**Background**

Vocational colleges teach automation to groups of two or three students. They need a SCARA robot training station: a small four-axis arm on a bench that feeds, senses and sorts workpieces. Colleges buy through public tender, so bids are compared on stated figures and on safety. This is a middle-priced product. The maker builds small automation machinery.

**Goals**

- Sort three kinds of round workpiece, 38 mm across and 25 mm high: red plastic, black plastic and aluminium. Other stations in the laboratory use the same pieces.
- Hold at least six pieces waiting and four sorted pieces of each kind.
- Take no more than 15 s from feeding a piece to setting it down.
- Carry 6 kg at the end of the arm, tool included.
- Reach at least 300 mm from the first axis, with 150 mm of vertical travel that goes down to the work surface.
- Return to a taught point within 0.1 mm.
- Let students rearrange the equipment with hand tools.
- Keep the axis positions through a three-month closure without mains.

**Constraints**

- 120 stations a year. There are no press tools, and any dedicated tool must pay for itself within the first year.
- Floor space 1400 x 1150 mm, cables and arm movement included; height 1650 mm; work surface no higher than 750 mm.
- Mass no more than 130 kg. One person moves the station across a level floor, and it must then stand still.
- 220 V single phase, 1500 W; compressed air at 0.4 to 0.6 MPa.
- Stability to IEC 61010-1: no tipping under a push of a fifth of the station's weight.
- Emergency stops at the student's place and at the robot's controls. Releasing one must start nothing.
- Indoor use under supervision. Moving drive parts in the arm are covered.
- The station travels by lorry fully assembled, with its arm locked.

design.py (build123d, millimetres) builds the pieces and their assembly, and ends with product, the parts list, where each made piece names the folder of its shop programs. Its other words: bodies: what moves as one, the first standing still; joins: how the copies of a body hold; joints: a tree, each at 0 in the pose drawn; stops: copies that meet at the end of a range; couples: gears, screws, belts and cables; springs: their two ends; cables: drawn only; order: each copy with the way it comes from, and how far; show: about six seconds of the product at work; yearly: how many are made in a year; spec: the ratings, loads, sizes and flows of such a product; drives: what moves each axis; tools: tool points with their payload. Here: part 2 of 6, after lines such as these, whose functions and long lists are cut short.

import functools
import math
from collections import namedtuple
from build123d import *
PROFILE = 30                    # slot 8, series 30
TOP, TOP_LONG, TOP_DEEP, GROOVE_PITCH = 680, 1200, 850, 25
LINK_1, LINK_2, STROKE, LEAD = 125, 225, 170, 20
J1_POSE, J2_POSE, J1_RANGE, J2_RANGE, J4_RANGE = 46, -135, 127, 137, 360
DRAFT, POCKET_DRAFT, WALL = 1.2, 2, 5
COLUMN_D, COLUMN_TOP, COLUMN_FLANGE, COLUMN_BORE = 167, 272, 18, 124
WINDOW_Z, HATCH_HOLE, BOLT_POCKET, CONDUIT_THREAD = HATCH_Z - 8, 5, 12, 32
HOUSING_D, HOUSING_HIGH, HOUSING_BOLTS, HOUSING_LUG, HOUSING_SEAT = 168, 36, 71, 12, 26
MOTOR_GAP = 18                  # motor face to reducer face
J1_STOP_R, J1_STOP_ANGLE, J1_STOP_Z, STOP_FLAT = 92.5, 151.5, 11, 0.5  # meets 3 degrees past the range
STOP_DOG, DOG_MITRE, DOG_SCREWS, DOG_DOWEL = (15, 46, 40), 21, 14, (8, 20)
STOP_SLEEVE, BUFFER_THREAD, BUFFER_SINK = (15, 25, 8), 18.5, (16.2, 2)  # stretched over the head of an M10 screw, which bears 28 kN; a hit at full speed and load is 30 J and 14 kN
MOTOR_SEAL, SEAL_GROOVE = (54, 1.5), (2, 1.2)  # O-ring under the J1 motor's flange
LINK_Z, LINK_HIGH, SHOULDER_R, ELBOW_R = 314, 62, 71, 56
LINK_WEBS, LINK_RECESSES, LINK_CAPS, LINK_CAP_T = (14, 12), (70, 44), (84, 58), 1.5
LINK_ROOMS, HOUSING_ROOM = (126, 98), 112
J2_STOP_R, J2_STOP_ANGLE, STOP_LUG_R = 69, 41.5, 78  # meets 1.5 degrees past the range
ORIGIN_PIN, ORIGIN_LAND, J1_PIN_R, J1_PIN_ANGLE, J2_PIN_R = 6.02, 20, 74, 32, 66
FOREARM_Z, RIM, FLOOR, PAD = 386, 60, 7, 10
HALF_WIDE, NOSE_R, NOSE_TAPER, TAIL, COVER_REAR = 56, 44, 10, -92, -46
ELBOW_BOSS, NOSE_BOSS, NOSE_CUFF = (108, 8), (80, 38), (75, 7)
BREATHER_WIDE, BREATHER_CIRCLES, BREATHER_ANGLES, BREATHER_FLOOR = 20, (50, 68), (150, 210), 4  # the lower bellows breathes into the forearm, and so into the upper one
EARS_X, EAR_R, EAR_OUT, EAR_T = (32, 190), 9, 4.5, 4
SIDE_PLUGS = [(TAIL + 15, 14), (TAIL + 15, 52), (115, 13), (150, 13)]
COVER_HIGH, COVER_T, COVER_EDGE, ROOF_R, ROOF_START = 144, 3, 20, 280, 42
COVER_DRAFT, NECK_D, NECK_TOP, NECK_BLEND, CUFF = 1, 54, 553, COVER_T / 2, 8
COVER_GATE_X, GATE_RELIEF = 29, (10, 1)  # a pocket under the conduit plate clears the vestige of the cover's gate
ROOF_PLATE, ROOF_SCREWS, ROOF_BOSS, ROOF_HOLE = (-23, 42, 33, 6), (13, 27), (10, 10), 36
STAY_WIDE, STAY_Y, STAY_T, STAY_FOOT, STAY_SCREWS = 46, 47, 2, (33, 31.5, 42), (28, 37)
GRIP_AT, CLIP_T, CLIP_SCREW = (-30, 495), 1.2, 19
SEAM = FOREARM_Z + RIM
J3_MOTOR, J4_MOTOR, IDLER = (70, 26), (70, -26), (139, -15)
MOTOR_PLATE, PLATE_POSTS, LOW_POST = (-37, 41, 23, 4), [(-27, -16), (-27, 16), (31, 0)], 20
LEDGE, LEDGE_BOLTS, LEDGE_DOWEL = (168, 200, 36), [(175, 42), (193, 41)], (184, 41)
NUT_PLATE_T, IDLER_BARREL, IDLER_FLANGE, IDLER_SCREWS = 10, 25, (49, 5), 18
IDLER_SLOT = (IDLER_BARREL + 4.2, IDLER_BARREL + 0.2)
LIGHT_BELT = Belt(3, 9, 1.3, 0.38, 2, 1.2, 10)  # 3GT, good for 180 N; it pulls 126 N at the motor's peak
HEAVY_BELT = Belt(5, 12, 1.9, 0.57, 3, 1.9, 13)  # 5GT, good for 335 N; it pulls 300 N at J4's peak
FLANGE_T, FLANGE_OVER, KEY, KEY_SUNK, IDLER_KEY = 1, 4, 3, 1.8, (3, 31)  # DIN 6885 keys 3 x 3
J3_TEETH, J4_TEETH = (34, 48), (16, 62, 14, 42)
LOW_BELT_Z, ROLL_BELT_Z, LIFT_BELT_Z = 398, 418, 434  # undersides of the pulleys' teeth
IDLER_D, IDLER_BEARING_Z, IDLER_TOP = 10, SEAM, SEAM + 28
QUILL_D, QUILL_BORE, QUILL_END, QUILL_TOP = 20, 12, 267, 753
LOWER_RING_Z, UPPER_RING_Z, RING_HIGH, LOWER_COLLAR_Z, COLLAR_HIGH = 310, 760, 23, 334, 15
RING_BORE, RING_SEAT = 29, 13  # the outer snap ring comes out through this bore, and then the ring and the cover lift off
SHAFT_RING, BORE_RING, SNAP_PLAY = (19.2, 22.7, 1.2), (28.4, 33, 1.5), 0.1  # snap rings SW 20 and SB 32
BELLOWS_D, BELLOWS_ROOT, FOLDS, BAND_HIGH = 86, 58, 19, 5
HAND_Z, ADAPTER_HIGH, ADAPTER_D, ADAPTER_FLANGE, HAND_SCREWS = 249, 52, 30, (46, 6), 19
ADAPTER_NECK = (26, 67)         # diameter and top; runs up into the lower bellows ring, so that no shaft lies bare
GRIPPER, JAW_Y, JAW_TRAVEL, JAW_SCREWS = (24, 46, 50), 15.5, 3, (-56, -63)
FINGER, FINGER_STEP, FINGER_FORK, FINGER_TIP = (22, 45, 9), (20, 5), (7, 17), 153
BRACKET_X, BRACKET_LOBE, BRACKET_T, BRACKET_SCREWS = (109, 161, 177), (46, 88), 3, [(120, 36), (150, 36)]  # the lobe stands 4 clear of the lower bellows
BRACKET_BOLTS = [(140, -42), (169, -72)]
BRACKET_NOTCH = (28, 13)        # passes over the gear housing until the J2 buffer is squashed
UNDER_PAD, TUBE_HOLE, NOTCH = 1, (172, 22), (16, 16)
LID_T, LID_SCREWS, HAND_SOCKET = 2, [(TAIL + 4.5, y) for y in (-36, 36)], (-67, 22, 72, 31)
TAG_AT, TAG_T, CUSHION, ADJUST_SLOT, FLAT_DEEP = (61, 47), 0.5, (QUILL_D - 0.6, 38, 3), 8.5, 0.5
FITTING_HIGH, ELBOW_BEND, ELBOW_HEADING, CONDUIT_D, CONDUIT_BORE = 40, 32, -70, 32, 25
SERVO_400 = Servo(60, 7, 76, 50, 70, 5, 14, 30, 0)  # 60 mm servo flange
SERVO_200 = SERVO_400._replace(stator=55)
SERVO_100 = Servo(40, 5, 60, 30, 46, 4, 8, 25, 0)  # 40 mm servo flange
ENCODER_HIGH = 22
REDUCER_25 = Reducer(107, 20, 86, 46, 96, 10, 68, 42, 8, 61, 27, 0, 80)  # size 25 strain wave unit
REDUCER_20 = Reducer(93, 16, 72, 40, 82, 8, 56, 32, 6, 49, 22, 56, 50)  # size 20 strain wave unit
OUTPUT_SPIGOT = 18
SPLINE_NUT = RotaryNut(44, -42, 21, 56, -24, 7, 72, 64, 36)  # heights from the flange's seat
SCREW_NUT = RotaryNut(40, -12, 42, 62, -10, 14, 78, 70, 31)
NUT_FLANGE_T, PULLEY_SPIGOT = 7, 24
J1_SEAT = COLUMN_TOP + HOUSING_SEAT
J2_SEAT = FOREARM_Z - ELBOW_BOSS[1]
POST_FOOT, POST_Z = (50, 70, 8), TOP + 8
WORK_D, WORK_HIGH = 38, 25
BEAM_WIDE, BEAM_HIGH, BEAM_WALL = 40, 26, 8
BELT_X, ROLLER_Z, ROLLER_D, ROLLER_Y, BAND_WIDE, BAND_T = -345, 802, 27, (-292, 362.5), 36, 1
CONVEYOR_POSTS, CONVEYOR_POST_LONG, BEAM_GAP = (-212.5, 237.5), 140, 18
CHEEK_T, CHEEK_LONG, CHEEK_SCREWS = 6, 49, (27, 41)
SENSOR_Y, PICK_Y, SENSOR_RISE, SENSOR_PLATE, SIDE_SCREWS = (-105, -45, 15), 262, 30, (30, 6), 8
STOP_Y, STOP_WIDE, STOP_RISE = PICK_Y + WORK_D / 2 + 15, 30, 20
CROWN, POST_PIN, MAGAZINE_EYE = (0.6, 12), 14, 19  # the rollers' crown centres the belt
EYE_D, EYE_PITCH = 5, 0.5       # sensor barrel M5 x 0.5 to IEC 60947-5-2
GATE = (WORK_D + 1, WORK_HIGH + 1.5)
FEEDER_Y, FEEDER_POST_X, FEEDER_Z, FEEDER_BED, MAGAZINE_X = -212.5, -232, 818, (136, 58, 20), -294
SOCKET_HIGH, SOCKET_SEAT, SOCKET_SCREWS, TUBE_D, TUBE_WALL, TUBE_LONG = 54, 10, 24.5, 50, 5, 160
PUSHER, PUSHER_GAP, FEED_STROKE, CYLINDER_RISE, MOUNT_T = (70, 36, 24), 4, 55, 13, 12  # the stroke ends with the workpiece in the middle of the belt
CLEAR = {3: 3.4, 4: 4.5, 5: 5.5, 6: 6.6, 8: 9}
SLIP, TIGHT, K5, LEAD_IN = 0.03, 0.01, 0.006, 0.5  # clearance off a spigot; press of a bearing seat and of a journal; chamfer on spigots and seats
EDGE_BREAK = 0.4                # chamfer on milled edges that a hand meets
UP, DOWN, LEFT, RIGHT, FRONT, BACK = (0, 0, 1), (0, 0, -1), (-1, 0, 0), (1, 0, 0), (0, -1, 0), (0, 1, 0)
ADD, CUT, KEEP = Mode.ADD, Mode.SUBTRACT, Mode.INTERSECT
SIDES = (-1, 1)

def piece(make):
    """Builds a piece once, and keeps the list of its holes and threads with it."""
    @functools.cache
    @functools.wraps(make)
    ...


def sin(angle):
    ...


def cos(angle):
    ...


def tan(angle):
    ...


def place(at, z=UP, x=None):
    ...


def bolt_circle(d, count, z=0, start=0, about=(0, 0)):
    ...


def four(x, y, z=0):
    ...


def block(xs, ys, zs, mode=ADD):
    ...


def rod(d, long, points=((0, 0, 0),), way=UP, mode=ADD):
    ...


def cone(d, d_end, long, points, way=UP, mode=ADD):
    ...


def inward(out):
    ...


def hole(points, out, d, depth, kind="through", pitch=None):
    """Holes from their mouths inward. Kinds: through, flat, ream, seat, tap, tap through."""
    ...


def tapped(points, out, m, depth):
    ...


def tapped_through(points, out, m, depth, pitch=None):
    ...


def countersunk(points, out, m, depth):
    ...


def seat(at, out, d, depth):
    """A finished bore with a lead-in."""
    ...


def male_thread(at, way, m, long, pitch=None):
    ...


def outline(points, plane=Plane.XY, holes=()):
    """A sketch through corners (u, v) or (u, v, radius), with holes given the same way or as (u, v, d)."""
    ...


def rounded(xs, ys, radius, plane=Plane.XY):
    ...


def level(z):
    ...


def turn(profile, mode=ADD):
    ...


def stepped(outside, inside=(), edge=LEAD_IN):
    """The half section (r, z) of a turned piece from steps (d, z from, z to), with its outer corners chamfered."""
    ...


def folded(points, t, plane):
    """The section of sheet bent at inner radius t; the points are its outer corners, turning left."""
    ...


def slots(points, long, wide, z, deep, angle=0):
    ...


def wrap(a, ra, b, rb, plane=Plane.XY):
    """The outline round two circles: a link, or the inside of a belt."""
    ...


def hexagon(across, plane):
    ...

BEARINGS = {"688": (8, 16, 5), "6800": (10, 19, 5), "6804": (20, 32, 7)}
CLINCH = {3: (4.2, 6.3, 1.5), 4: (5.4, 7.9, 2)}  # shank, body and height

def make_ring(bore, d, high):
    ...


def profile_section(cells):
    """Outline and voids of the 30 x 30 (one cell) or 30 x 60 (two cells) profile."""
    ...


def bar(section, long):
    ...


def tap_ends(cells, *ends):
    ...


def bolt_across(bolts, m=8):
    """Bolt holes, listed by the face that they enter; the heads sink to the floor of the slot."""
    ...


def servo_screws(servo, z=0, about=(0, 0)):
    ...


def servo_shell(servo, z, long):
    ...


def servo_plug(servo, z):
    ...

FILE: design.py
@piece
def make_rotor(servo):
    end = -servo.stator - servo.brake
    with BuildPart() as rotor:
        turn(stepped([(servo.shaft, end - 8, 7.9 - servo.stator + 0.2), (servo.square / 2, 8.1 - servo.stator, -12.1), (servo.shaft, -12.1, servo.reach)]))
        rod(servo.square / 2, 1, [(0, 0, end - 8)])
        if servo.brake:
            rod(28, 3, [(0, 0, -servo.stator - 12)])
        if servo.square == 60:
            block((0, servo.shaft / 2 + 2), (-2.5, 2.5), (servo.reach - 16, servo.reach - 1))
            tapped([(0, 0, servo.reach)], UP, 5, 12)
        else:
            block((servo.shaft / 2 - FLAT_DEEP, servo.shaft), (-5, 5), (4, servo.reach), CUT)
        if servo.brake:
            block((KEY_SUNK - KEY - servo.shaft / 2, 0), (-KEY / 2, KEY / 2), (servo.reach - 16, servo.reach - 2))
    return rotor.part


@piece
def make_encoder(servo):
    with BuildPart() as encoder:
        servo_shell(servo, 0, ENCODER_HIGH)
        chamfer(encoder.edges().group_by(Axis.Z)[0], 1)
        servo_plug(servo, -ENCODER_HIGH / 2)
        rod(servo.square / 2 + 4, 12, way=DOWN, mode=CUT)
    return encoder.part


@piece
def make_brake(servo):
    with BuildPart() as brake:
        servo_shell(servo, 0, servo.brake)
        servo_plug(servo, -servo.brake / 2)
        rod(servo.shaft + 1, servo.brake, way=DOWN, mode=CUT)
        rod(29, 3.4, [(0, 0, -8.8)], DOWN, CUT)
    return brake.part


def rollers(size, play=0):
    r, z, half = size.hub / 2 + 0.5, size.cup + 8, 4 + play
    return [(r - half, z), (r, z - half), (r + half, z), (r, z + half)]


def o_ring_bore(size):
    return size.circle - 18


@piece
def make_circular_spline(size):
    """Ring gear and outer race; the mounting face lies at z = 0 and the output points up."""
    top, groove = size.long - 2, o_ring_bore(size) / 2
    outside = [(size.pilot - SLIP, -3, 0)] * bool(size.pilot) + [(size.flange - SLIP, 0, size.thick), (size.body, size.thick, top)]
    with BuildPart() as ring:
        turn(stepped(outside, [(size.wave + 1.6, outside[0][1], 15), (size.wave + 4, 15, size.cup), (size.hub + 2, size.cup, top - 3), (size.hub + 9, top - 3, top)]))
        turn(rollers(size), CUT)
        turn([(groove - 0.4, 0), (groove + 2.4, 0), (groove + 2.4, 1.6), (groove - 0.4, 1.6)], CUT)
        rod(CLEAR[5], size.thick, bolt_circle(size.circle, size.bolts, 0, 180 / size.bolts), mode=CUT)
    return ring.part


@piece
def make_cross_rollers(size):
    with BuildPart() as ring:
        turn(rollers(size))
    return ring.part


@piece
def make_flexspline(size):
    """The thin cup with its hub, which is the inner race and the output flange."""
    with BuildPart() as cup:
        turn(stepped([(size.wave + 1.4, 1, size.cup + 1), (size.hub, size.cup + 1, size.long), (OUTPUT_SPIGOT - SLIP, size.long, size.long + 4)]))
        rod(size.wave + 0.1, size.cup, mode=CUT)
        turn(rollers(size, 0.04), CUT)
        tapped(bolt_circle(size.out_circle, 8, size.long), UP, size.out_screw, size.out_screw + 5)
    return cup.part


@piece
def make_wave_generator(size):
    end = SERVO_400.reach - MOTOR_GAP
    with BuildPart() as cam:
        turn(stepped([(26, -6, 2), (size.wave, 2, end), (26, end, end + 3)], [(SERVO_400.shaft + 0.02, -6, end), (CLEAR[5], end, end + 3)]))
        block((0, SERVO_400.shaft / 2 + 2.3), (-2.51, 2.51), (-6, end), CUT)
    return cam.part


GEAR_HOUSING = stepped([(COLUMN_BORE - 0.1, -4, 0), (HOUSING_D, 0, HOUSING_HIGH)],
                       [(HOUSING_ROOM, -4, HOUSING_SEAT - MOTOR_GAP), (SERVO_400.pilot, HOUSING_SEAT - MOTOR_GAP, HOUSING_SEAT), (REDUCER_25.flange, HOUSING_SEAT, HOUSING_HIGH)])


def j1_stop(side):
    """A frame on the flat that a stop screw sits on, z outward and y up."""
    return Rot(0, 0, side * J1_STOP_ANGLE) * place((0, STOP_FLAT - HOUSING_D / 2, J1_STOP_Z), FRONT, RIGHT)


@piece
def make_gear_housing():
    with BuildPart() as housing:
        turn(GEAR_HOUSING)
        for angle in (0, 90, 180, 270):
            slots([((HOUSING_BOLTS + 15) * cos(angle), (HOUSING_BOLTS + 15) * sin(angle))], 30 + BOLT_POCKET, BOLT_POCKET, HOUSING_HIGH, HOUSING_HIGH - HOUSING_LUG, angle)
        hole(bolt_circle(2 * HOUSING_BOLTS, 4), DOWN, CLEAR[6], HOUSING_LUG)
        hole(bolt_circle(2 * HOUSING_BOLTS, 1, 0, 45), DOWN, 5.04, 7, "ream")
        tapped(servo_screws(SERVO_400, HOUSING_SEAT - MOTOR_GAP), DOWN, 5, 11)
        tapped(bolt_circle(REDUCER_25.circle, REDUCER_25.bolts, HOUSING_SEAT, 180 / REDUCER_25.bolts), UP, 5, 12)
        with Locations((0, 0, HOUSING_SEAT - MOTOR_GAP)):
            add(make_ring(sum(MOTOR_SEAL) - SEAL_GROOVE[0], sum(MOTOR_SEAL) + SEAL_GROOVE[0], SEAL_GROOVE[1]), mode=CUT)
        hole(bolt_circle(2 * J1_PIN_R, 1, HOUSING_HIGH, J1_POSE - 90 + J1_PIN_ANGLE), UP, ORIGIN_PIN, 10, "ream")
        for flat in map(j1_stop, SIDES):
            with Locations(flat * Pos(0, -J1_STOP_Z, 0)):
                Box(30, HOUSING_HIGH, 2, align=(Align.CENTER, Align.MIN, Align.MIN), mode=CUT)
            tapped([tuple(flat.position)], tuple(flat.z_axis.direction), 10, BUFFER_THREAD)
    return housing.part


# ---------------------------------------------------------------- first link
J1_OUT, J2_OUT = J1_SEAT + REDUCER_25.long - LINK_Z, J2_SEAT - REDUCER_20.long - LINK_Z
LINK_POCKETS = [((0, 0, 0), DOWN, LINK_ROOMS[0], J1_OUT), ((0, 0, LINK_HIGH), UP, LINK_RECESSES[0], LINK_HIGH - J1_OUT - LINK_WEBS[0]),
                ((LINK_1, 0, LINK_HIGH), UP, LINK_ROOMS[1], LINK_HIGH - J2_OUT), ((LINK_1, 0, 0), DOWN, LINK_RECESSES[1], J2_OUT - LINK_WEBS[1])]


def cap_screws(end, z=0, x=0):
    return bolt_circle(LINK_CAPS[end] - 7, 4, z, 45, (x, 0))


def link_skin(stock=0):
    spread = stock * tan(DRAFT)
    with BuildPart() as skin:
        extrude(wrap((0, 0), SHOULDER_R + spread, (LINK_1, 0), ELBOW_R + spread, level(LINK_HIGH + stock)), -LINK_HIGH - 2 * stock, taper=DRAFT)
    return skin.part


@piece
def make_first_link():
    with BuildPart() as link:
        add(link_skin())
        for at, out, d, depth in LINK_POCKETS:
            hole([at], out, d, depth, "pocket")
        chamfer([e for e in link.edges() if e.bounding_box().size.Z < 0.01 and round(e.center().Z) in (0, LINK_HIGH)], EDGE_BREAK)
        seat((0, 0, J1_OUT), DOWN, OUTPUT_SPIGOT, LINK_WEBS[0])
        seat((LINK_1, 0, J2_OUT), UP, OUTPUT_SPIGOT, LINK_WEBS[1])
        hole(bolt_circle(REDUCER_25.out_circle, 8, J1_OUT + LINK_WEBS[0]), UP, CLEAR[8], LINK_WEBS[0])
        hole(bolt_circle(REDUCER_20.out_circle, 8, J2_OUT - LINK_WEBS[1], about=(LINK_1, 0)), DOWN, CLEAR[6], LINK_WEBS[1])
        tapped(cap_screws(0, LINK_HIGH), UP, 3, 8)
        tapped(cap_screws(1, 0, LINK_1), DOWN, 3, 8)
        hole([(LINK_1 - J2_STOP_R, 0, LINK_HIGH)], UP, *BUFFER_SINK, "flat")
        tapped([(LINK_1 - J2_STOP_R, 0, LINK_HIGH)], UP, 10, BUFFER_SINK[1] + BUFFER_THREAD)
        tapped([(J1_STOP_R, s * DOG_SCREWS, 0) for s in SIDES], DOWN, 8, 17)
        hole([(J1_STOP_R, 0, 0)], DOWN, DOG_DOWEL[0] - 0.02, DOG_DOWEL[1] / 2 + 1, "ream")
        for r, angle, x, z, out in ((J1_PIN_R, J1_PIN_ANGLE, 0, 0, DOWN), (J2_PIN_R, J2_POSE, LINK_1, LINK_HIGH, UP)):
            hole(bolt_circle(2 * r, 1, z, angle, (x, 0)), out, ORIGIN_PIN, ORIGIN_LAND, "ream through")
            hole(bolt_circle(2 * r, 1, LINK_HIGH - z, angle, (x, 0)), inward(out), 8, LINK_HIGH - ORIGIN_LAND, "flat")
    return link.part


@piece
def make_stop_dog():
    """Hangs under the link; its mitred ends meet the buffers on the gear housing squarely"""
    t, wide, high = STOP_DOG
    flare = t / 2 * tan(DOG_MITRE)
    with BuildPart() as dog:
        extrude(outline([(-t / 2, flare - wide / 2), (t / 2, -flare - wide / 2), (t / 2, wide / 2 + flare), (-t / 2, wide / 2 - flare)]), high)
        hole([(0, s * DOG_SCREWS, 0) for s in SIDES], DOWN, CLEAR[8], high)
        hole([(0, 0, high)], UP, DOG_DOWEL[0] + 0.02, DOG_DOWEL[1] / 2 + 2, "ream")
    return dog.part


@piece
def make_link_cap(end):
    with BuildPart() as cap:
        rod(LINK_CAPS[end], LINK_CAP_T)
        rod(CLEAR[3], LINK_CAP_T, cap_screws(end), mode=CUT)
        if end:  # clears the stop dog
            block((-LINK_1, J1_STOP_R + STOP_DOG[0] / 2 + 1 - LINK_1), (-ELBOW_R, ELBOW_R), (0, LINK_CAP_T), CUT)
    return cap.part


# ---------------------------------------------------------------- forearm
def half_width(x):
    return min(HALF_WIDE, NOSE_R / cos(NOSE_TAPER) + (LINK_2 - x) * tan(NOSE_TAPER))


def forearm_plan(rear, corner, inset, z):
    """Straight flanks that taper to a round nose about the quill."""
    w, r = HALF_WIDE - inset, NOSE_R - inset
    nose = Vector(LINK_2 + r * sin(NOSE_TAPER), r * cos(NOSE_TAPER))
    knee = nose.X - (w - nose.Y) / tan(NOSE_TAPER)
    with BuildSketch() as plan:
        with BuildLine():
            FilletPolyline(nose, (knee, w), (rear, w), (rear, -w), (knee, -w), (nose.X, -nose.Y), radius=[300 - inset, corner, corner, 300 - inset])
            ThreePointArc((nose.X, -nose.Y), (LINK_2 + r, 0), nose)
        make_face()
    return level(z) * plan.sketch.face()


def ears(z):
    return [(x, s * (half_width(x) + EAR_OUT), z) for x in EARS_X for s in SIDES]


def motor_posts(motor, z):
    return [(motor[0] + x, motor[1] + y, z) for x, y in PLATE_POSTS]


def stop_lug(z):
    """The lug beside the elbow boss, whose flanks meet the buffer on the link"""
    off = STOP_SLEEVE[1] / 2
    near, far = (Vector(reach, -off).rotate(Axis.Z, J2_STOP_ANGLE) for reach in (40, math.sqrt(STOP_LUG_R ** 2 - off ** 2)))
    with BuildSketch() as plan:
        with BuildLine():
            Polyline(far, near, (near.X, -near.Y), (far.X, -far.Y))
            ThreePointArc((far.X, -far.Y), (STOP_LUG_R, 0), far)
        make_face()
    return level(z) * plan.sketch.face()


def side_screws(side):
    return [(x, side * (half_width(x) - (RIM - z) * tan(DRAFT)), z) for x, z in SIDE_PLUGS]


def ledge_points(points, z):
    return [(x, s * y, z) for x, y in points for s in SIDES]


def about_quill(d, angle, z=0):
    return bolt_circle(d, 1, z, angle, (LINK_2, 0))[0]


FLOOR_PADS = [((-32, 52), (-47, 47)), ((93, 109), (-34, 34))]  # under the elbow motor, the stays and the motor posts
BRACKET_PAD = ((BRACKET_X[0] - 2, 183), (-4, 46))


def forearm_rooms(stock=0):
    """The two cored rooms of the frame, with its ledges and pads left standing."""
    top, inner = RIM + stock, WALL - stock * tan(POCKET_DRAFT)
    with BuildPart() as room:
        extrude(forearm_plan(COVER_REAR + inner, 14, inner, top), FLOOR - top, taper=POCKET_DRAFT)
        extrude(rounded((TAIL + 4 + inner, COVER_REAR - 1 - inner + WALL), (inner - HALF_WIDE, HALF_WIDE - inner), 6, level(top)), FLOOR - top, taper=POCKET_DRAFT)
        fillet(room.edges().group_by(Axis.Z)[0], 2.5)
        grow = (RIM - FLOOR + 1) * tan(POCKET_DRAFT)
        for s in SIDES:
            ys = sorted((s * (LEDGE[2] - grow), s * 70))
            extrude(rounded((LEDGE[0] - grow, LEDGE[1] + grow), ys, 6, level(FLOOR - 1)), RIM + 6, taper=POCKET_DRAFT, mode=CUT)
        for xs, ys in FLOOR_PADS:
            extrude(rounded(xs, ys, 6, level(FLOOR - 1)), PAD + stock - FLOOR + 1, taper=5, mode=CUT)
        cone(SPLINE_NUT.flange + 9, SPLINE_NUT.flange + 1 - 2 * stock, PAD + stock - FLOOR + 1, [(LINK_2, 0, FLOOR - 1)], mode=CUT)
    return room.part


def forearm_casting(stock=0):
    """The frame as cast, with stock on rim, pads and bosses; its underside lies at z = 0."""
    top, spread = RIM + stock, stock * tan(DRAFT)
    with BuildPart() as casting:
        extrude(forearm_plan(TAIL - spread, 8 + spread, -spread, top), -top, taper=DRAFT)
        fillet(casting.edges().group_by(Axis.Z)[0], 2)
        for x, (d, high) in ((0, ELBOW_BOSS), (LINK_2, NOSE_BOSS)):
            cone(d, d - 2 * (high + stock + 3) * tan(DRAFT), high + stock + 3, [(x, 0, 3)], DOWN)
        extrude(rounded(*BRACKET_PAD, 5, level(1)), -1 - UNDER_PAD - stock, taper=5)
        extrude(stop_lug(1), -1 - ELBOW_BOSS[1] - stock, taper=DRAFT)
        for x, y, _ in ears(0):
            cone(2 * (EAR_R + stock * tan(4)), 2 * (EAR_R - 14 * tan(4)), 14 + stock, [(x, y, top)], DOWN)
            root = Pos(x, y - math.copysign(EAR_OUT + 4, y), RIM - 26)
            loft([Face(Wire.make_circle(EAR_R - 14 * tan(4), Plane((x, y, RIM - 14)))), root * Face(Wire.make_circle(2))])
        add(forearm_rooms(stock), mode=CUT)
    return casting.part


@piece
def make_forearm_frame():
    boss, nose = -ELBOW_BOSS[1], -NOSE_BOSS[1]
    with BuildPart() as frame:
        add(forearm_casting())
        rod(SPLINE_NUT.flange + 1, 10, [(LINK_2, 0, PAD)], mode=CUT)
        with Locations((LINK_2, 0, nose)):
            add(make_ring(NOSE_CUFF[0], NOSE_BOSS[0] + 4, NOSE_CUFF[1]), mode=CUT)
        seat((0, 0, PAD), UP, SERVO_200.pilot, PAD - boss)
        seat((0, 0, boss), DOWN, REDUCER_20.pilot, 3.5)
        seat((LINK_2, 0, PAD), UP, SPLINE_NUT.pilot, PAD - nose)
        flute, mouth = BREATHER_CIRCLES
        for angle in BREATHER_ANGLES:  # a flute beside the spline nut, and its mouth under the nut's flange
            rod(BREATHER_WIDE, PAD - nose, [about_quill(flute, angle, nose)], mode=CUT)
            slots([about_quill((flute + mouth) / 2, angle)], (mouth - flute) / 2 + BREATHER_WIDE, BREATHER_WIDE, PAD, PAD - BREATHER_FLOOR, angle)
        tapped(servo_screws(SERVO_200, PAD), UP, 5, 11)
        tapped(bolt_circle(REDUCER_20.circle, REDUCER_20.bolts, boss, 180 / REDUCER_20.bolts), DOWN, 5, 10.5)
        tapped(bolt_circle(SPLINE_NUT.circle, 6, PAD, about=(LINK_2, 0)), UP, 4, 11)
        tapped_through(motor_posts(J3_MOTOR, PAD) + motor_posts(J4_MOTOR, PAD), UP, 4, PAD + ELBOW_BOSS[1])
        tapped(ledge_points(LEDGE_BOLTS, RIM), UP, 5, 12)
        hole(ledge_points([LEDGE_DOWEL], RIM), UP, 3.98, 9, "ream")
        tapped(ears(RIM), UP, 4, 9.5)
        tapped([(*p, RIM) for p in LID_SCREWS], UP, 3, 8)
        block((COVER_REAR - 8, COVER_REAR + 10), (-NOTCH[0] / 2, NOTCH[0] / 2), (RIM - NOTCH[1], RIM), CUT)
        hole([(J2_PIN_R, 0, boss)], DOWN, ORIGIN_PIN, 8, "ream")
        tapped(four(*STAY_SCREWS, PAD), UP, 4, 10)
        tapped_through([(*p, -UNDER_PAD) for p in BRACKET_SCREWS], DOWN, 4, FLOOR + UNDER_PAD)
        hole([(*TUBE_HOLE, -UNDER_PAD)], DOWN, 14, FLOOR + UNDER_PAD)
        for s in SIDES:
            tapped_through(side_screws(s), (0, s, 0), 3, WALL + 1.5)
    return frame.part


def cover_body(inset):
    with BuildPart() as body:
        extrude(forearm_plan(COVER_REAR + inset, COVER_EDGE + 4 - inset, inset, 0), COVER_HIGH + 10, taper=COVER_DRAFT)
        with BuildSketch(Plane.XZ):
            with Locations((ROOF_START, COVER_HIGH - ROOF_R)):
                Circle(ROOF_R - inset)
            with Locations((ROOF_START, COVER_HIGH - inset)):
                Rectangle(200, 200, align=Align.MAX)
        extrude(amount=2 * HALF_WIDE, both=True, mode=KEEP)
        fillet([e for e in body.edges() if e.bounding_box().min.Z > 8], COVER_EDGE - inset)
    return body.part


def necked_body(inset):
    """The body with the neck for the bellows, blended at its root so that the wall stays even."""
    d, long = NECK_D - 2 * inset, 70
    with BuildPart() as body:
        add(cover_body(inset))
        cone(d, d + 2 * long * tan(COVER_DRAFT), long, [(LINK_2, 0, NECK_TOP - SEAM)], DOWN)
        wall = body.faces(Select.LAST).filter_by(GeomType.CONE).sort_by(Axis.Z)[-1]
        fillet(wall.edges().filter_by(GeomType.BSPLINE), NECK_BLEND + inset)
    return body.part


def cover_skin():
    with BuildPart() as skin:
        add(necked_body(0))
        cone(2 * EAR_R, 2 * EAR_R - 1, EAR_T, ears(0))
    return skin.part


@piece
def make_forearm_cover():
    boss_d, boss_high = ROOF_BOSS
    bosses, spread = four(*ROOF_SCREWS, COVER_HIGH - COVER_T - boss_high), 2 * (boss_high + COVER_T) * tan(COVER_DRAFT)
    with BuildPart() as cover:
        add(cover_skin())
        add(necked_body(COVER_T), mode=CUT)
        rod(CLEAR[4], EAR_T, ears(0), mode=CUT)
        cone(boss_d, boss_d + spread, boss_high + 1, bosses)
        fillet([e for e in cover.edges().filter_by(GeomType.CIRCLE) if e.radius < boss_d and abs(e.arc_center.Z - COVER_HIGH + COVER_T) < 0.01], 1)
        cone(CLEAR[4] + 2 * spread, CLEAR[4] + spread, boss_high + COVER_T, bosses, mode=CUT)
        cone(ROOF_HOLE + 1, ROOF_HOLE, 10, [(0, 0, COVER_HIGH - 8)], mode=CUT)
    return cover.part


STAY_HIGH = RIM + COVER_HIGH - COVER_T - ROOF_BOSS[1] - PAD
CLIP_NUT = (0, STAY_Y, GRIP_AT[1] + CLIP_SCREW - FOREARM_Z - PAD)


def stay_nuts():
    return [(s * ROOF_SCREWS[0], ROOF_SCREWS[1], STAY_HIGH - STAY_T) for s in SIDES]


@piece
def make_conduit_stay():
    """One stands on each side of the elbow motor and carries the conduit plate, so that the cover takes none of the conduit's pull"""
    half, toe, heel = STAY_FOOT
    with BuildPart() as stay:
        extrude(folded([(toe, 0), (STAY_Y, 0), (STAY_Y, STAY_HIGH), (ROOF_SCREWS[1] - 6, STAY_HIGH)], STAY_T, Plane.YZ), STAY_WIDE / 2, both=True)
        extrude(rounded((-half, half), (toe, heel), 2), STAY_T)
        block((-10, 10), (0, heel - 2), (0, STAY_T), CUT)  # passes the motor's plugs
        rod(CLEAR[4], STAY_T, [(s * STAY_SCREWS[0], STAY_SCREWS[1], 0) for s in SIDES], mode=CUT)
        rod(CLINCH[4][0], STAY_T, stay_nuts(), mode=CUT)
        rod(CLINCH[4][0], STAY_T, [CLIP_NUT], FRONT, CUT)
    return stay.part


@piece
def make_conduit_plate():
    """Lies on the cover's roof, tapped M32 x 1.5 for the swivel."""
    rear, front, half, t = ROOF_PLATE
    with BuildPart() as plate:
        extrude(rounded((rear, front), (-half, half), 5), t)
        tapped_through([(0, 0, t)], UP, CONDUIT_THREAD, t)
        hole(four(*ROOF_SCREWS, t), UP, CLEAR[4], t)
        hole([(COVER_GATE_X, 0, 0)], DOWN, *GATE_RELIEF, "flat")
    return plate.part


@piece
def make_conduit_swivel():
    with BuildPart() as swivel:
        extrude(hexagon(41, Plane.XY), FITTING_HIGH)
        turn([(0, 0), (23, 0), (23, FITTING_HIGH - 2), (20, FITTING_HIGH), (0, FITTING_HIGH)], KEEP)
        male_thread((0, 0, 0), DOWN, 32, 11)
        turn([(0, -11), (13, -11), (13, 19.9), (18.6, 19.9), (18.6, 24.1), (16.6, 24.1), (16.6, FITTING_HIGH), (0, FITTING_HIGH)], CUT)
    return swivel.part


@piece
def make_conduit_elbow():
    with BuildPart() as elbow:
        turn([(13, 20), (18.5, 20), (18.5, 24), (16.5, 24), (16.5, FITTING_HIGH + 1), (13, FITTING_HIGH + 1)])
        with BuildSketch(level(FITTING_HIGH + 1)):
            Circle(17.5)
            Circle(13, mode=CUT)
        revolve(axis=Axis((ELBOW_BEND, 0, FITTING_HIGH + 1), BACK), revolution_arc=90)
        mouth = [(ELBOW_BEND, 0, FITTING_HIGH + 1 + ELBOW_BEND)]
        rod(39, 22, mouth, RIGHT)
        rod(CONDUIT_D + 1, 22, mouth, RIGHT, CUT)
    return elbow.part


@piece
def make_tag():
    with BuildPart() as tag:
        extrude(outline([(-19, -42), (19, -42), (19, 3), (12, 10), (-12, 10), (-19, 3)], holes=[(0, 0, 4)]), TAG_T)
    return tag.part


def hand_socket_screws(z):
    return [(HAND_SOCKET[0], s * HAND_SOCKET[3], z) for s in SIDES]


@piece
def make_rear_lid():
    with BuildPart() as lid:
        extrude(outline([(TAIL, -HALF_WIDE, 8), (COVER_REAR - 0.5, -HALF_WIDE), (COVER_REAR - 0.5, HALF_WIDE), (TAIL, HALF_WIDE, 8)]), LID_T)
        extrude(rounded((HAND_SOCKET[0] - 8.3, HAND_SOCKET[0] + 8.3), (-24.3, 24.3), 1), LID_T, mode=CUT)
        rod(CLEAR[3], LID_T, [(*p, 0) for p in LID_SCREWS] + hand_socket_screws(0), mode=CUT)
    return lid.part


@piece
def make_hand_socket():
    _, wide, long, screws = HAND_SOCKET
    with BuildPart() as socket:
        extrude(rounded((-wide / 2, wide / 2), (-long / 2, long / 2), 3), 3)
        extrude(rounded((-8, 8), (-24, 24), 1, level(5)), -17)
        extrude(rounded((-6, 6), (-22, 22), 1, level(5)), -8, mode=CUT)
        rod(CLEAR[3], 3, [(0, s * screws, 0) for s in SIDES], mode=CUT)
    return socket.part


@piece
def make_transport_bracket():
    """The crate's strut is bolted to it, and in service the two bolts are parked here. It hangs in the forearm's centre plane, so that the elbow
    folds both ways."""
    (rear, front, lobe), (upper, low), (long, high) = BRACKET_X, BRACKET_LOBE, BRACKET_NOTCH
    with BuildPart() as bracket:
        extrude(folded([(45, 0), (-BRACKET_T / 2, 0), (-BRACKET_T / 2, -low)], BRACKET_T, Plane.YZ.offset(rear)), lobe - rear)
        edge = [(rear, 1), (rear, high - low), (rear + long, high - low), (rear + long, -low), (lobe, -low, 4), (lobe, -upper - 8, 4), (front, -upper), (front, 1)]
        extrude(outline(edge, Plane.XZ), 60, both=True, mode=KEEP)
        rod(CLEAR[4], BRACKET_T, [(*p, 0) for p in BRACKET_SCREWS], DOWN, CUT)
        rod(CLEAR[5], BRACKET_T, [(x, BRACKET_T / 2, z) for x, z in BRACKET_BOLTS], FRONT, CUT)
    return bracket.part


# ---------------------------------------------------------------- quill drives
@piece
def make_hex_post(long):
    with BuildPart() as post:
        extrude(hexagon(7, Plane.XY), long)
        male_thread((0, 0, 0), DOWN, 4, 8)
        tapped([(0, 0, long)], UP, 4, 9)
    return post.part


@piece
def make_motor_plate():
    rear, front, half, t = MOTOR_PLATE
    with BuildPart() as plate:
        extrude(outline([(rear, -half, 3), (24, -half, 3), (front, -8, 3), (front, 8, 3), (24, half, 3), (rear, half, 3)]), t)
        slots(PLATE_POSTS, ADJUST_SLOT, CLEAR[4], t, t)
        seat((0, 0, 0), DOWN, SERVO_100.pilot, t)
        tapped_through(servo_screws(SERVO_100), DOWN, 4, t)
    return plate.part


def idler_screws(z, about=(0, 0)):
    return [(about[0], about[1] + s * IDLER_SCREWS, z) for s in SIDES]


@piece
def make_nut_housing():
    t, tail = NUT_PLATE_T, IDLER[0] - 22
    with BuildPart() as housing:
        extrude(forearm_plan(tail, 6, COVER_T + 1, 0), t)
        extrude(outline([(tail - 1, 10), (LEDGE[0], 10, 8), (LEDGE[0], 60), (tail - 1, 60)]), t, mode=CUT)
        slots([IDLER], *IDLER_SLOT, t, t)
        seat((LINK_2, 0, t), UP, SCREW_NUT.pilot, t)
        tapped_through(bolt_circle(SCREW_NUT.circle, 6, t, 30, (LINK_2, 0)) + idler_screws(t, IDLER), UP, 4, t)
        hole(ledge_points(LEDGE_BOLTS, t), UP, CLEAR[5], t)
        hole(ledge_points([LEDGE_DOWEL], t), UP, 4.02, t, "ream through")
    return housing.part


IDLER_LONG, IDLER_FLANGE_TOP = IDLER_TOP - IDLER_BEARING_Z, NUT_PLATE_T + IDLER_FLANGE[1]
IDLER_HOUSING = stepped([(IDLER_BARREL, 0, NUT_PLATE_T), (IDLER_FLANGE[0], NUT_PLATE_T, IDLER_FLANGE_TOP), (IDLER_BARREL, IDLER_FLANGE_TOP, IDLER_LONG)],
                        [(19 - TIGHT, 0, 5), (16.5, 5, IDLER_LONG - 5), (19 - TIGHT, IDLER_LONG - 5, IDLER_LONG)], 0.4)
IDLER_SHAFT_LONG = IDLER_TOP - LOW_BELT_Z
IDLER_SHAFT = stepped([(IDLER_D, 0, IDLER_SHAFT_LONG - IDLER_LONG - 1), (IDLER_D + K5, IDLER_SHAFT_LONG - IDLER_LONG, IDLER_SHAFT_LONG), (12.6, IDLER_SHAFT_LONG, IDLER_SHAFT_LONG + 3)])
KEY_SEAT = place((IDLER_D / 2 - KEY_SUNK, 0, sum(IDLER_KEY) / 2), RIGHT, UP)
IDLER_SPACER = (IDLER_D + 0.1, 12.6, IDLER_BEARING_Z - ROLL_BELT_Z - HEAVY_BELT.face - FLANGE_T)


@piece
def make_idler_housing():
    with BuildPart() as housing:
        turn(IDLER_HOUSING)
        slots([p[:2] for p in idler_screws(0)], ADJUST_SLOT, CLEAR[4], IDLER_FLANGE_TOP, IDLER_FLANGE[1])
    return housing.part


@piece
def make_idler_shaft():
    with BuildPart() as shaft:
        turn(IDLER_SHAFT)
        with BuildSketch(KEY_SEAT):
            SlotOverall(IDLER_KEY[1] - IDLER_KEY[0], KEY)
        extrude(amount=KEY, mode=CUT)
    return shaft.part


HUB_HIGH, KEYWAY_DEEP, ROLL_WEB, ROLL_RECESS, IDLER_HOLES = 7, 1.4, 6, 48, 38


def pulley_d(teeth, belt=LIGHT_BELT):
    return round(teeth * belt.pitch / math.pi - 2 * belt.cord, 2)


def belt_grooves(teeth, belt=LIGHT_BELT, z=0):
    rod(belt.groove, belt.face, bolt_circle(pulley_d(teeth, belt) - 2 * belt.deep + belt.groove, teeth, z), mode=CUT)


def keyway(bore, zs, side=1):
    block((0, side * (bore / 2 + KEYWAY_DEEP)), (-KEY / 2, KEY / 2), zs, CUT)


# The shafts stand upright, so each large pulley has a flange under its belt, and each small one two.
LIFT_D, ROLL_D, IDLER_PULLEY_D = pulley_d(J3_TEETH[1]), pulley_d(J4_TEETH[3], HEAVY_BELT), pulley_d(J4_TEETH[1])
LIFT_HIGH, ROLL_HIGH, IDLER_HIGH = LIGHT_BELT.face + FLANGE_T, HEAVY_BELT.face + FLANGE_T, ROLL_BELT_Z - FLANGE_T - LOW_BELT_Z
LIFT_PULLEY = stepped([(PULLEY_SPIGOT - SLIP, -2, 0), (LIFT_D, 0, LIGHT_BELT.face), (LIFT_D + FLANGE_OVER, LIGHT_BELT.face, LIFT_HIGH)], [(QUILL_D + 1, -2, LIFT_HIGH)], 0.3)
ROLL_PULLEY = stepped([(PULLEY_SPIGOT - SLIP, -2, 0), (ROLL_D + FLANGE_OVER, 0, FLANGE_T), (ROLL_D, FLANGE_T, ROLL_HIGH)], [(QUILL_D + 1, -2, ROLL_WEB), (ROLL_RECESS, ROLL_WEB, ROLL_HIGH)], 0.3)
IDLER_PULLEY = stepped([(IDLER_PULLEY_D + FLANGE_OVER, -FLANGE_T, 0), (IDLER_PULLEY_D, 0, LIGHT_BELT.face), (22, LIGHT_BELT.face, IDLER_HIGH)], [(IDLER_D + 0.02, -FLANGE_T, IDLER_HIGH)], 0.3)
SET_SCREW_Z = LIGHT_BELT.face + FLANGE_T + HUB_HIGH / 2


@piece
def make_lift_pulley():
    """Hangs under the screw nut, flange down."""
    with BuildPart() as pulley:
        turn(LIFT_PULLEY)
        belt_grooves(J3_TEETH[1])
        hole(bolt_circle(SCREW_NUT.pulley_circle, 4, LIFT_HIGH, 45), UP, CLEAR[5], LIFT_HIGH)
    return pulley.part


@piece
def make_roll_pulley():
    """Stands on the spline nut; its recess takes the screw heads of both pulleys."""
    with BuildPart() as pulley:
        turn(ROLL_PULLEY)
        belt_grooves(J4_TEETH[3], HEAVY_BELT, FLANGE_T)
        hole(bolt_circle(SPLINE_NUT.pulley_circle, 4, ROLL_WEB, 45), UP, CLEAR[5], ROLL_WEB)
    return pulley.part


@piece
def make_idler_pulley():
    """Keyed to the shaft; its set screw bears on the key."""
    with BuildPart() as pulley:
        turn(IDLER_PULLEY)
        belt_grooves(J4_TEETH[1])
        keyway(IDLER_D, (-FLANGE_T, IDLER_HIGH))
        hole(bolt_circle(IDLER_HOLES, 4, LIGHT_BELT.face, 45), UP, CLEAR[6], LIGHT_BELT.face + FLANGE_T)
        tapped_through([(11, 0, SET_SCREW_Z)], RIGHT, 4, 7)
    return pulley.part


def flanged_teeth(teeth, belt):
    rod(pulley_d(teeth, belt), belt.face)
    belt_grooves(teeth, belt)
    rod(pulley_d(teeth, belt) + FLANGE_OVER, FLANGE_T, [(0, 0, -FLANGE_T), (0, 0, belt.face)])


@piece
def make_motor_pulley(teeth, keyed=False):
    bore, top = SERVO_100.shaft, LIGHT_BELT.face + FLANGE_T + HUB_HIGH
    with BuildPart() as pulley:
        flanged_teeth(teeth, LIGHT_BELT)
        rod(bore + 9, HUB_HIGH, [(0, 0, top - HUB_HIGH)])
        rod(bore + 0.02, top + FLANGE_T, [(0, 0, -FLANGE_T)], mode=CUT)
        if keyed:
            keyway(bore, (-FLANGE_T, top), -1)
        tapped_through([(bore / 2 + 4.5, 0, SET_SCREW_Z)], RIGHT, 4, 5.5)
    return pulley.part


@piece
def make_idler_pinion():
    """Keyed to the shaft, and clamped by a set screw that lies under the root of the groove opposite the key."""
    r = pulley_d(J4_TEETH[2], HEAVY_BELT) / 2
    with BuildPart() as pinion:
        flanged_teeth(J4_TEETH[2], HEAVY_BELT)
        rod(IDLER_D + 0.02, HEAVY_BELT.face + 2 * FLANGE_T, [(0, 0, -FLANGE_T)], mode=CUT)
        keyway(IDLER_D, (-FLANGE_T, HEAVY_BELT.face + FLANGE_T))
        tapped_through([(-r, 0, HEAVY_BELT.face / 2)], LEFT, 4, r - IDLER_D / 2 + 1)
    return pinion.part


@piece
def make_belt(span, d_from, d_to, wide, t):
    with BuildPart() as belt:
        extrude(wrap((0, 0), d_from / 2 + t, (span, 0), d_to / 2 + t), wide / 2, both=True)
        extrude(wrap((0, 0), d_from / 2, (span, 0), d_to / 2), wide / 2, both=True, mode=CUT)
    return belt.part


NUT_BALL, NUT_BALLS = 4, 20


def ball_rows(nut):
    return [(0, 0, nut.ring_low + 6), (0, 0, nut.ring_high - 6)]


def raceways(nut):
    with Locations(*ball_rows(nut)):
        Torus(nut.d / 2 + 1, NUT_BALL / 2 + 0.02, mode=CUT)


@piece
def make_ball_row(nut):
    with BuildPart() as row:
        turn(stepped([(nut.d + 2.8, -2.4, 2.4)], [(nut.d + 1.2, -2.4, 2.4)]))
        with PolarLocations(nut.d / 2 + 1, NUT_BALLS):
            Sphere(NUT_BALL / 2, rotation=(0, 90, 0))
    return row.part


@piece
def make_nut_ring(nut, start):
    """The flanged outer ring of a rotary nut's angular contact bearing."""
    outside = [(nut.pilot - SLIP, nut.ring_low, 0), (nut.flange, 0, NUT_FLANGE_T)] + [(nut.pilot - 2, NUT_FLANGE_T, nut.ring_high)] * (nut.ring_high > NUT_FLANGE_T)
    with BuildPart() as ring:
        turn(stepped(outside, [(nut.d + 4, nut.ring_low, nut.ring_high)]))
        raceways(nut)
        rod(CLEAR[4], NUT_FLANGE_T, bolt_circle(nut.circle, 6, 0, start), mode=CUT)
    return ring.part


SPLINE_GROOVES = bolt_circle(QUILL_D + 1.6, 3, 0, 60)


@piece
def make_rotary_nut(nut, spline):
    end, out = (nut.high, UP) if spline else (nut.low, DOWN)
    with BuildPart() as body:
        turn(stepped([(nut.d, nut.low, nut.high)], [(QUILL_D + 0.06, nut.low, nut.high)]))
        raceways(nut)
        if spline:
            rod(3.94, nut.high - nut.low - 10, [(x, y, nut.low + 5) for x, y, _ in SPLINE_GROOVES])
        hole([(0, 0, end)], out, PULLEY_SPIGOT, 2.5, "flat")
        tapped(bolt_circle(nut.pulley_circle, 4, end, 45), out, 5, 8)
    return body.part


RING_BEARING = BEARINGS["6804"][2]

RING_FACES = [(z + way * u, way * s) for z, way in ((LOWER_RING_Z, 1), (UPPER_RING_Z, -1)) for u, s in zip((RING_SEAT, RING_SEAT + RING_BEARING), SIDES)]  # height and outward way


@piece
def make_quill():
    """Hollow screw-spline shaft with a flat for the hand, and a groove on each side of both bellows bearings."""
    long = QUILL_TOP - QUILL_END
    with BuildPart() as quill:
        turn(stepped([(QUILL_D, 0, long)], [(QUILL_BORE, 0, long)], 0.8))
        rod(4, long, SPLINE_GROOVES, mode=CUT)
        block((QUILL_D / 2 - 1, QUILL_D), (-6, 6), (6, 30), CUT)
        with Locations(*(place((0, 0, z - QUILL_END), (0, 0, way)) for z, way in RING_FACES)):
            add(make_ring(SHAFT_RING[0], QUILL_D + 2, SHAFT_RING[2] + SNAP_PLAY), mode=CUT)
    return quill.part


@piece
def make_stroke_collar():
    with BuildPart() as collar:
        turn(stepped([(40, 0, COLLAR_HIGH)], [(QUILL_D, 0, COLLAR_HIGH)], 0.3))
        block((0, 21), (-0.8, 0.8), (0, COLLAR_HIGH), CUT)
        rod(9.5, 16, [(14.5, 5, 8)], BACK, CUT)
        hole([(14.5, 5, 8)], BACK, CLEAR[5], 5)
        tapped_through([(14.5, -0.8, 8)], BACK, 5, 16)
    return collar.part


BELLOWS_RING = stepped([(NECK_D, 0, CUFF), (40, CUFF, RING_HIGH)], [(RING_BORE, 0, RING_SEAT), (32 - TIGHT, RING_SEAT, RING_HIGH)], 0.3)
RING_GROOVE = (BORE_RING[1], BORE_RING[2] + SNAP_PLAY, RING_SEAT + RING_BEARING)  # diameter, width and height
RING_CAP = tuple(stepped([(RING_BORE + 0.04, -4, 0), (36, 0, 2)], edge=0.4))  # pressed into the upper ring, clear of the turning shaft


@piece
def make_bellows_ring():
    with BuildPart() as ring:
        turn(BELLOWS_RING)
        rod(*RING_GROOVE[:2], [(0, 0, RING_GROOVE[2])], mode=CUT)
    return ring.part


def cuff_wall(d, high):
    """The outside of a cuff, from its bead on."""
    return [(d / 2, 0), (d / 2 + 2, 0), (d / 2 + 2, 0.5), (d / 2 + 1.5, 0.5), (d / 2 + 1.5, high)]


@piece
def make_bellows(long, cuff_d, cuff_high):
    """The standing cuff and the folds, which end on the travelling cuff."""
    t, start = 0.7, cuff_high + 0.8
    middle = [((BELLOWS_D if k % 2 else BELLOWS_ROOT) / 2, start + (long - start) * k / (2 * FOLDS)) for k in range(2 * FOLDS + 1)]
    outer = [(r + t * (k % 2), z) for k, (r, z) in enumerate(middle)]
    crest = 10 if (long - start) / FOLDS < 3 else 0.8
    inner = [(r - (crest if k % 2 else 1.6), z) for k, (r, z) in enumerate(middle)]
    shoulder = [(cuff_d / 2 + 1.5, start)] * (cuff_d > NECK_D)
    with BuildPart() as bellows:
        turn([*cuff_wall(cuff_d, cuff_high), *shoulder, *outer, *inner[::-1], (inner[0][0], cuff_high + 0.1), (cuff_d / 2, cuff_high + 0.1)])
    return bellows.part


@piece
def make_bellows_cuff():
    with BuildPart() as cuff:
        turn([*cuff_wall(NECK_D, CUFF), (NECK_D / 2, CUFF)])
    return cuff.part


@piece
def make_band_clamp(d):
    with BuildPart() as band:
        rod(d + 1.4, BAND_HIGH)
        block((-6, 6), (d / 2 - 1, d / 2 + 4), (0, BAND_HIGH))
        rod(d, BAND_HIGH, mode=CUT)
    return band.part


# ---------------------------------------------------------------- hand
HAND_ADAPTER = stepped([(17 - SLIP, -2, 0), (ADAPTER_FLANGE[0], 0, ADAPTER_FLANGE[1]), (ADAPTER_D, ADAPTER_FLANGE[1], ADAPTER_HIGH), (ADAPTER_NECK[0], ADAPTER_HIGH, ADAPTER_NECK[1])],
                       [(QUILL_BORE, -2, QUILL_END - HAND_Z), (QUILL_D + 0.02, QUILL_END - HAND_Z, ADAPTER_NECK[1])])
ADAPTER_SCREWS = [QUILL_END - HAND_Z + z for z in (12, 24)]
GRIPPER_PORT = (9, -14)


@piece
def make_hand_adapter():
    with BuildPart() as adapter:
        turn(HAND_ADAPTER)
        hole([(0, s * HAND_SCREWS, 0) for s in SIDES], DOWN, CLEAR[4], ADAPTER_FLANGE[1])
        tapped_through([(ADAPTER_D / 2, 0, z) for z in ADAPTER_SCREWS], RIGHT, 5, 6)
    return adapter.part


@piece
def make_gripper_body():
    w, d, high = GRIPPER
    with BuildPart() as body:
        extrude(rounded((-w / 2, w / 2), (-d / 2, d / 2), 2), 6 - high)
        block((-7, 7), (-d / 2, d / 2), (-high, 6 - high))
        for s in SIDES:
            ys = (s * (JAW_Y - 12 - JAW_TRAVEL), s * (JAW_Y + 3))
            block((-5.55, 5.55), ys, (2 - high, 6.1 - high), CUT)
            block((-4.05, 4.05), ys, (-high, 2 - high), CUT)
            block((s * (w / 2 - 2), s * w), (-2, 2), (-high + 8, 0), CUT)
        hole([(0, 0, 0)], UP, 17, 2.5, "flat")
        tapped([(0, s * HAND_SCREWS, 0) for s in SIDES], UP, 4, 8)
        for s in SIDES:
            tapped([(s * w / 2, *GRIPPER_PORT)], (s, 0, 0), 5, 5)
    return body.part


@piece
def make_gripper_jaw():
    high = GRIPPER[2]
    with BuildPart() as jaw:
        block((-5.5, 5.5), (JAW_Y - 12, JAW_Y + 3), (2.05 - high, 6.05 - high))
        block((-4, 4), (JAW_Y - 6, JAW_Y), (-high - 17, 3 - high))
        tapped_through([(0, JAW_Y, z) for z in JAW_SCREWS], BACK, 3, 6)
    return jaw.part


def finger_outline():
    w, long, _ = FINGER
    return outline([(-w / 2 + 2, 0), (w / 2 - 2, 0), (w / 2, 18), (w / 2, long, 2), (-w / 2, long, 2), (-w / 2, 18)])


@piece
def make_finger():
    """Lies on its outer face; y runs from the tip up. The fork centres a round workpiece."""
    w, long, t = FINGER
    with BuildPart() as finger:
        extrude(finger_outline(), t)
        block((-w, w), (-1, long - FINGER_STEP[0]), (t - FINGER_STEP[1], t), CUT)
        slots([(0, 0)], 2 * FINGER_FORK[1], FINGER_FORK[0], t, t, 90)
        hole([(0, HAND_Z + z - FINGER_TIP, t) for z in JAW_SCREWS], UP, CLEAR[3], t)
    return finger.part


@piece
def make_air_elbow():
    """An M5 push-in elbow with a throttle; the tube leaves along x."""
    with BuildPart() as elbow:
        rod(9, 13)
        rod(5, 6, [(0, 0, 13)])
        rod(9, 16, [(0, 0, 8)], RIGHT)
        male_thread((0, 0, 0), DOWN, 5, 3.5)
        rod(4.1, 10, [(6, 0, 8)], RIGHT, CUT)
    return elbow.part


# ---------------------------------------------------------------- posts, feeder, conveyor and rack
FEEDER_POST_LONG = FEEDER_Z - FEEDER_BED[2] - POST_Z
POST_BOLTS = {LEFT: [(-PROFILE / 2, 0, ROLLER_Z - POST_Z)]}
BED_Y = (ROLLER_Y[0] + BEAM_GAP, ROLLER_Y[1] - BEAM_GAP)


@piece
def make_post_foot():
    w, d, t = POST_FOOT
    with BuildPart() as foot:
        extrude(rounded((-w / 2, w / 2), (-d / 2, d / 2), 6), t)
        hole([(0, s * GROOVE_PITCH, 0) for s in SIDES], DOWN, CLEAR[6], t)
        countersunk([(0, 0, 0)], DOWN, 8, t)
        hole([(POST_PIN, 0, 0)], DOWN, 7.98, t, "ream through")  # its pin stands in the post's slot
    return foot.part


@piece
def make_post(long, bolted=False):
    with BuildPart() as post:
        bar(profile_section(1), long)
        tap_ends(1, 0)
        if bolted:
            bolt_across(POST_BOLTS, 6)
    return post.part


@piece
def make_feeder_bed():
    long, wide, t = FEEDER_BED
    with BuildPart() as bed:
        extrude(rounded((-wide / 2, long - wide / 2), (-wide / 2, wide / 2), 1), -t)
        countersunk([(FEEDER_POST_X - MAGAZINE_X, 0, 0)], UP, 8, t)
        hole([(FEEDER_POST_X - MAGAZINE_X + POST_PIN, 0, -t)], DOWN, 7.98, 11, "ream")
        hole([(0, s * SOCKET_SCREWS, 0) for s in SIDES], UP, CLEAR[4], t)
        tapped([(long - wide / 2, s * 14, -t / 2) for s in SIDES], RIGHT, 5, 11)
    return bed.part


MAGAZINE_SOCKET = stepped([(FEEDER_BED[1], 0, SOCKET_HIGH)], [(TUBE_D - 2 * TUBE_WALL, 0, SOCKET_HIGH - SOCKET_SEAT), (TUBE_D + 0.2, SOCKET_HIGH - SOCKET_SEAT, SOCKET_HIGH)])
MAGAZINE_RING = stepped([(TUBE_D + 4, -6, 6)], [(TUBE_D + 0.2, -6, 0), (TUBE_D - 2 * TUBE_WALL + 1, 0, 6)])
WORKPIECE = stepped([(WORK_D, 0, WORK_HIGH)], edge=1)


@piece
def make_magazine_socket():
    with BuildPart() as socket:
        turn(MAGAZINE_SOCKET)
        block((-40, 40), (-GATE[0] / 2, GATE[0] / 2), (0, GATE[1]), CUT)
        tapped([(0, s * SOCKET_SCREWS, 0) for s in SIDES], DOWN, 4, 12)
        tapped_through([(0, -FEEDER_BED[1] / 2, MAGAZINE_EYE)], FRONT, EYE_D, 9.5, EYE_PITCH)
    return socket.part


@piece
def make_magazine_sensor():
    """An M5 x 0.5 barrel with its lock nut; it looks along -z."""
    with BuildPart() as sensor:
        male_thread((0, 0, 0), DOWN, EYE_D, 8.5, EYE_PITCH)
        extrude(hexagon(8, Plane.XY), 2.5)
        rod(EYE_D, 16)
    return sensor.part


@piece
def make_turned(profile):
    with BuildPart() as part:
        turn(profile)
    return part.part


@piece
def make_workpiece():
    with BuildPart() as work:
        turn(WORKPIECE)
        hole([(0, 0, WORK_HIGH)], UP, 24, 8, "flat")
    return work.part


@piece
def make_cylinder_mount():
    with BuildPart() as mount:
        extrude(outline([(-22, -FEEDER_BED[2], 1), (22, -FEEDER_BED[2], 1), (22, CYLINDER_RISE + 14, 8), (-22, CYLINDER_RISE + 14, 8)]), MOUNT_T)
        tapped_through([(0, CYLINDER_RISE, MOUNT_T)], UP, 16, MOUNT_T)
        hole([(s * 14, -FEEDER_BED[2] / 2, MOUNT_T) for s in SIDES], UP, CLEAR[5], MOUNT_T)
    return mount.part


CYLINDER_LONG, PISTON_Z, ROD_NECK, ROD_THREAD = FEED_STROKE + 63, -FEED_STROKE - 38, 22, 16  # ISO 6432: WF 22 and AM 16
CYLINDER_PORTS, BED_END = (-12, 12 - CYLINDER_LONG), FEEDER_BED[0] - FEEDER_BED[1] / 2
ROD_OUT = BED_END + MOUNT_T - WORK_D / 2 - PUSHER_GAP - PUSHER[0]  # from the cylinder's shoulder to the pusher's back


@piece
def make_cylinder_barrel():
    """ISO 6432, bore 16, with an M16 x 1.5 nose; the rod comes out along z."""
    with BuildPart() as barrel:
        turn(stepped([(22, -CYLINDER_LONG, 23 - CYLINDER_LONG), (18, 23 - CYLINDER_LONG, -23), (22, -23, 0)]))
        male_thread((0, 0, 0), UP, 16, MOUNT_T)
        rod(16, FEED_STROKE + 10, [(0, 0, PISTON_Z)], mode=CUT)
        rod(6.06, 70, [(0, 0, -50)], mode=CUT)
        for z in CYLINDER_PORTS:
            block((10, 12), (-8, 8), (z - 8, z + 8), CUT)
            tapped([(10, 0, z)], RIGHT, 5, 4)
    return barrel.part


@piece
def make_piston_rod():
    with BuildPart() as piston:
        rod(15.94, 10, [(0, 0, PISTON_Z)])
        rod(6, ROD_NECK - PISTON_Z, [(0, 0, PISTON_Z)])
        male_thread((0, 0, ROD_NECK), UP, 6, ROD_THREAD)
    return piston.part


@piece
def make_reed_switch():
    with BuildPart() as switch:
        rod(19.4, 5, [(0, 0, -2.5)])
        block((-3, 3), (8, 14), (-10, 10))
        rod(18, 20, [(0, 0, -10)], mode=CUT)
    return switch.part


@piece
def make_pusher():
    long, wide, high = PUSHER
    with BuildPart() as pusher:
        extrude(rounded((-long, 0), (-wide / 2, wide / 2), 2), high)
        tapped([(0, 0, CYLINDER_RISE - 0.5)], RIGHT, 6, 16)
    return pusher.part


def beam_section():
    w, h, wall = BEAM_WIDE / 2, BEAM_HIGH / 2, BEAM_WALL
    return [(-w, -h, 1), (w, -h, 1), (w, h, 1), (-w, h, 1)], [[(wall - w, 4 - h), (w - wall, 4 - h), (w - wall, h - 4), (wall - w, h - 4)]]


def beam_side(side, m, places):
    tapped_through([(side * BEAM_WIDE / 2, 0, z) for z in places], (side, 0, 0), m, BEAM_WALL)


CHEEK_Y = [y - s * u for s, y in zip(SIDES, ROLLER_Y) for u in CHEEK_SCREWS]


@piece
def make_conveyor_bed():
    """Runs to the rear along z; x points to the left."""
    with BuildPart() as bed:
        bar(beam_section(), BED_Y[1] - BED_Y[0])
        for side, fittings in ((1, SENSOR_Y), (-1, (PICK_Y, STOP_Y))):
            beam_side(side, 5, [y - BED_Y[0] for y in CHEEK_Y + [y + s * SIDE_SCREWS for y in fittings for s in SIDES]])
        beam_side(1, 6, [y - BED_Y[0] for y in CONVEYOR_POSTS])
    return bed.part
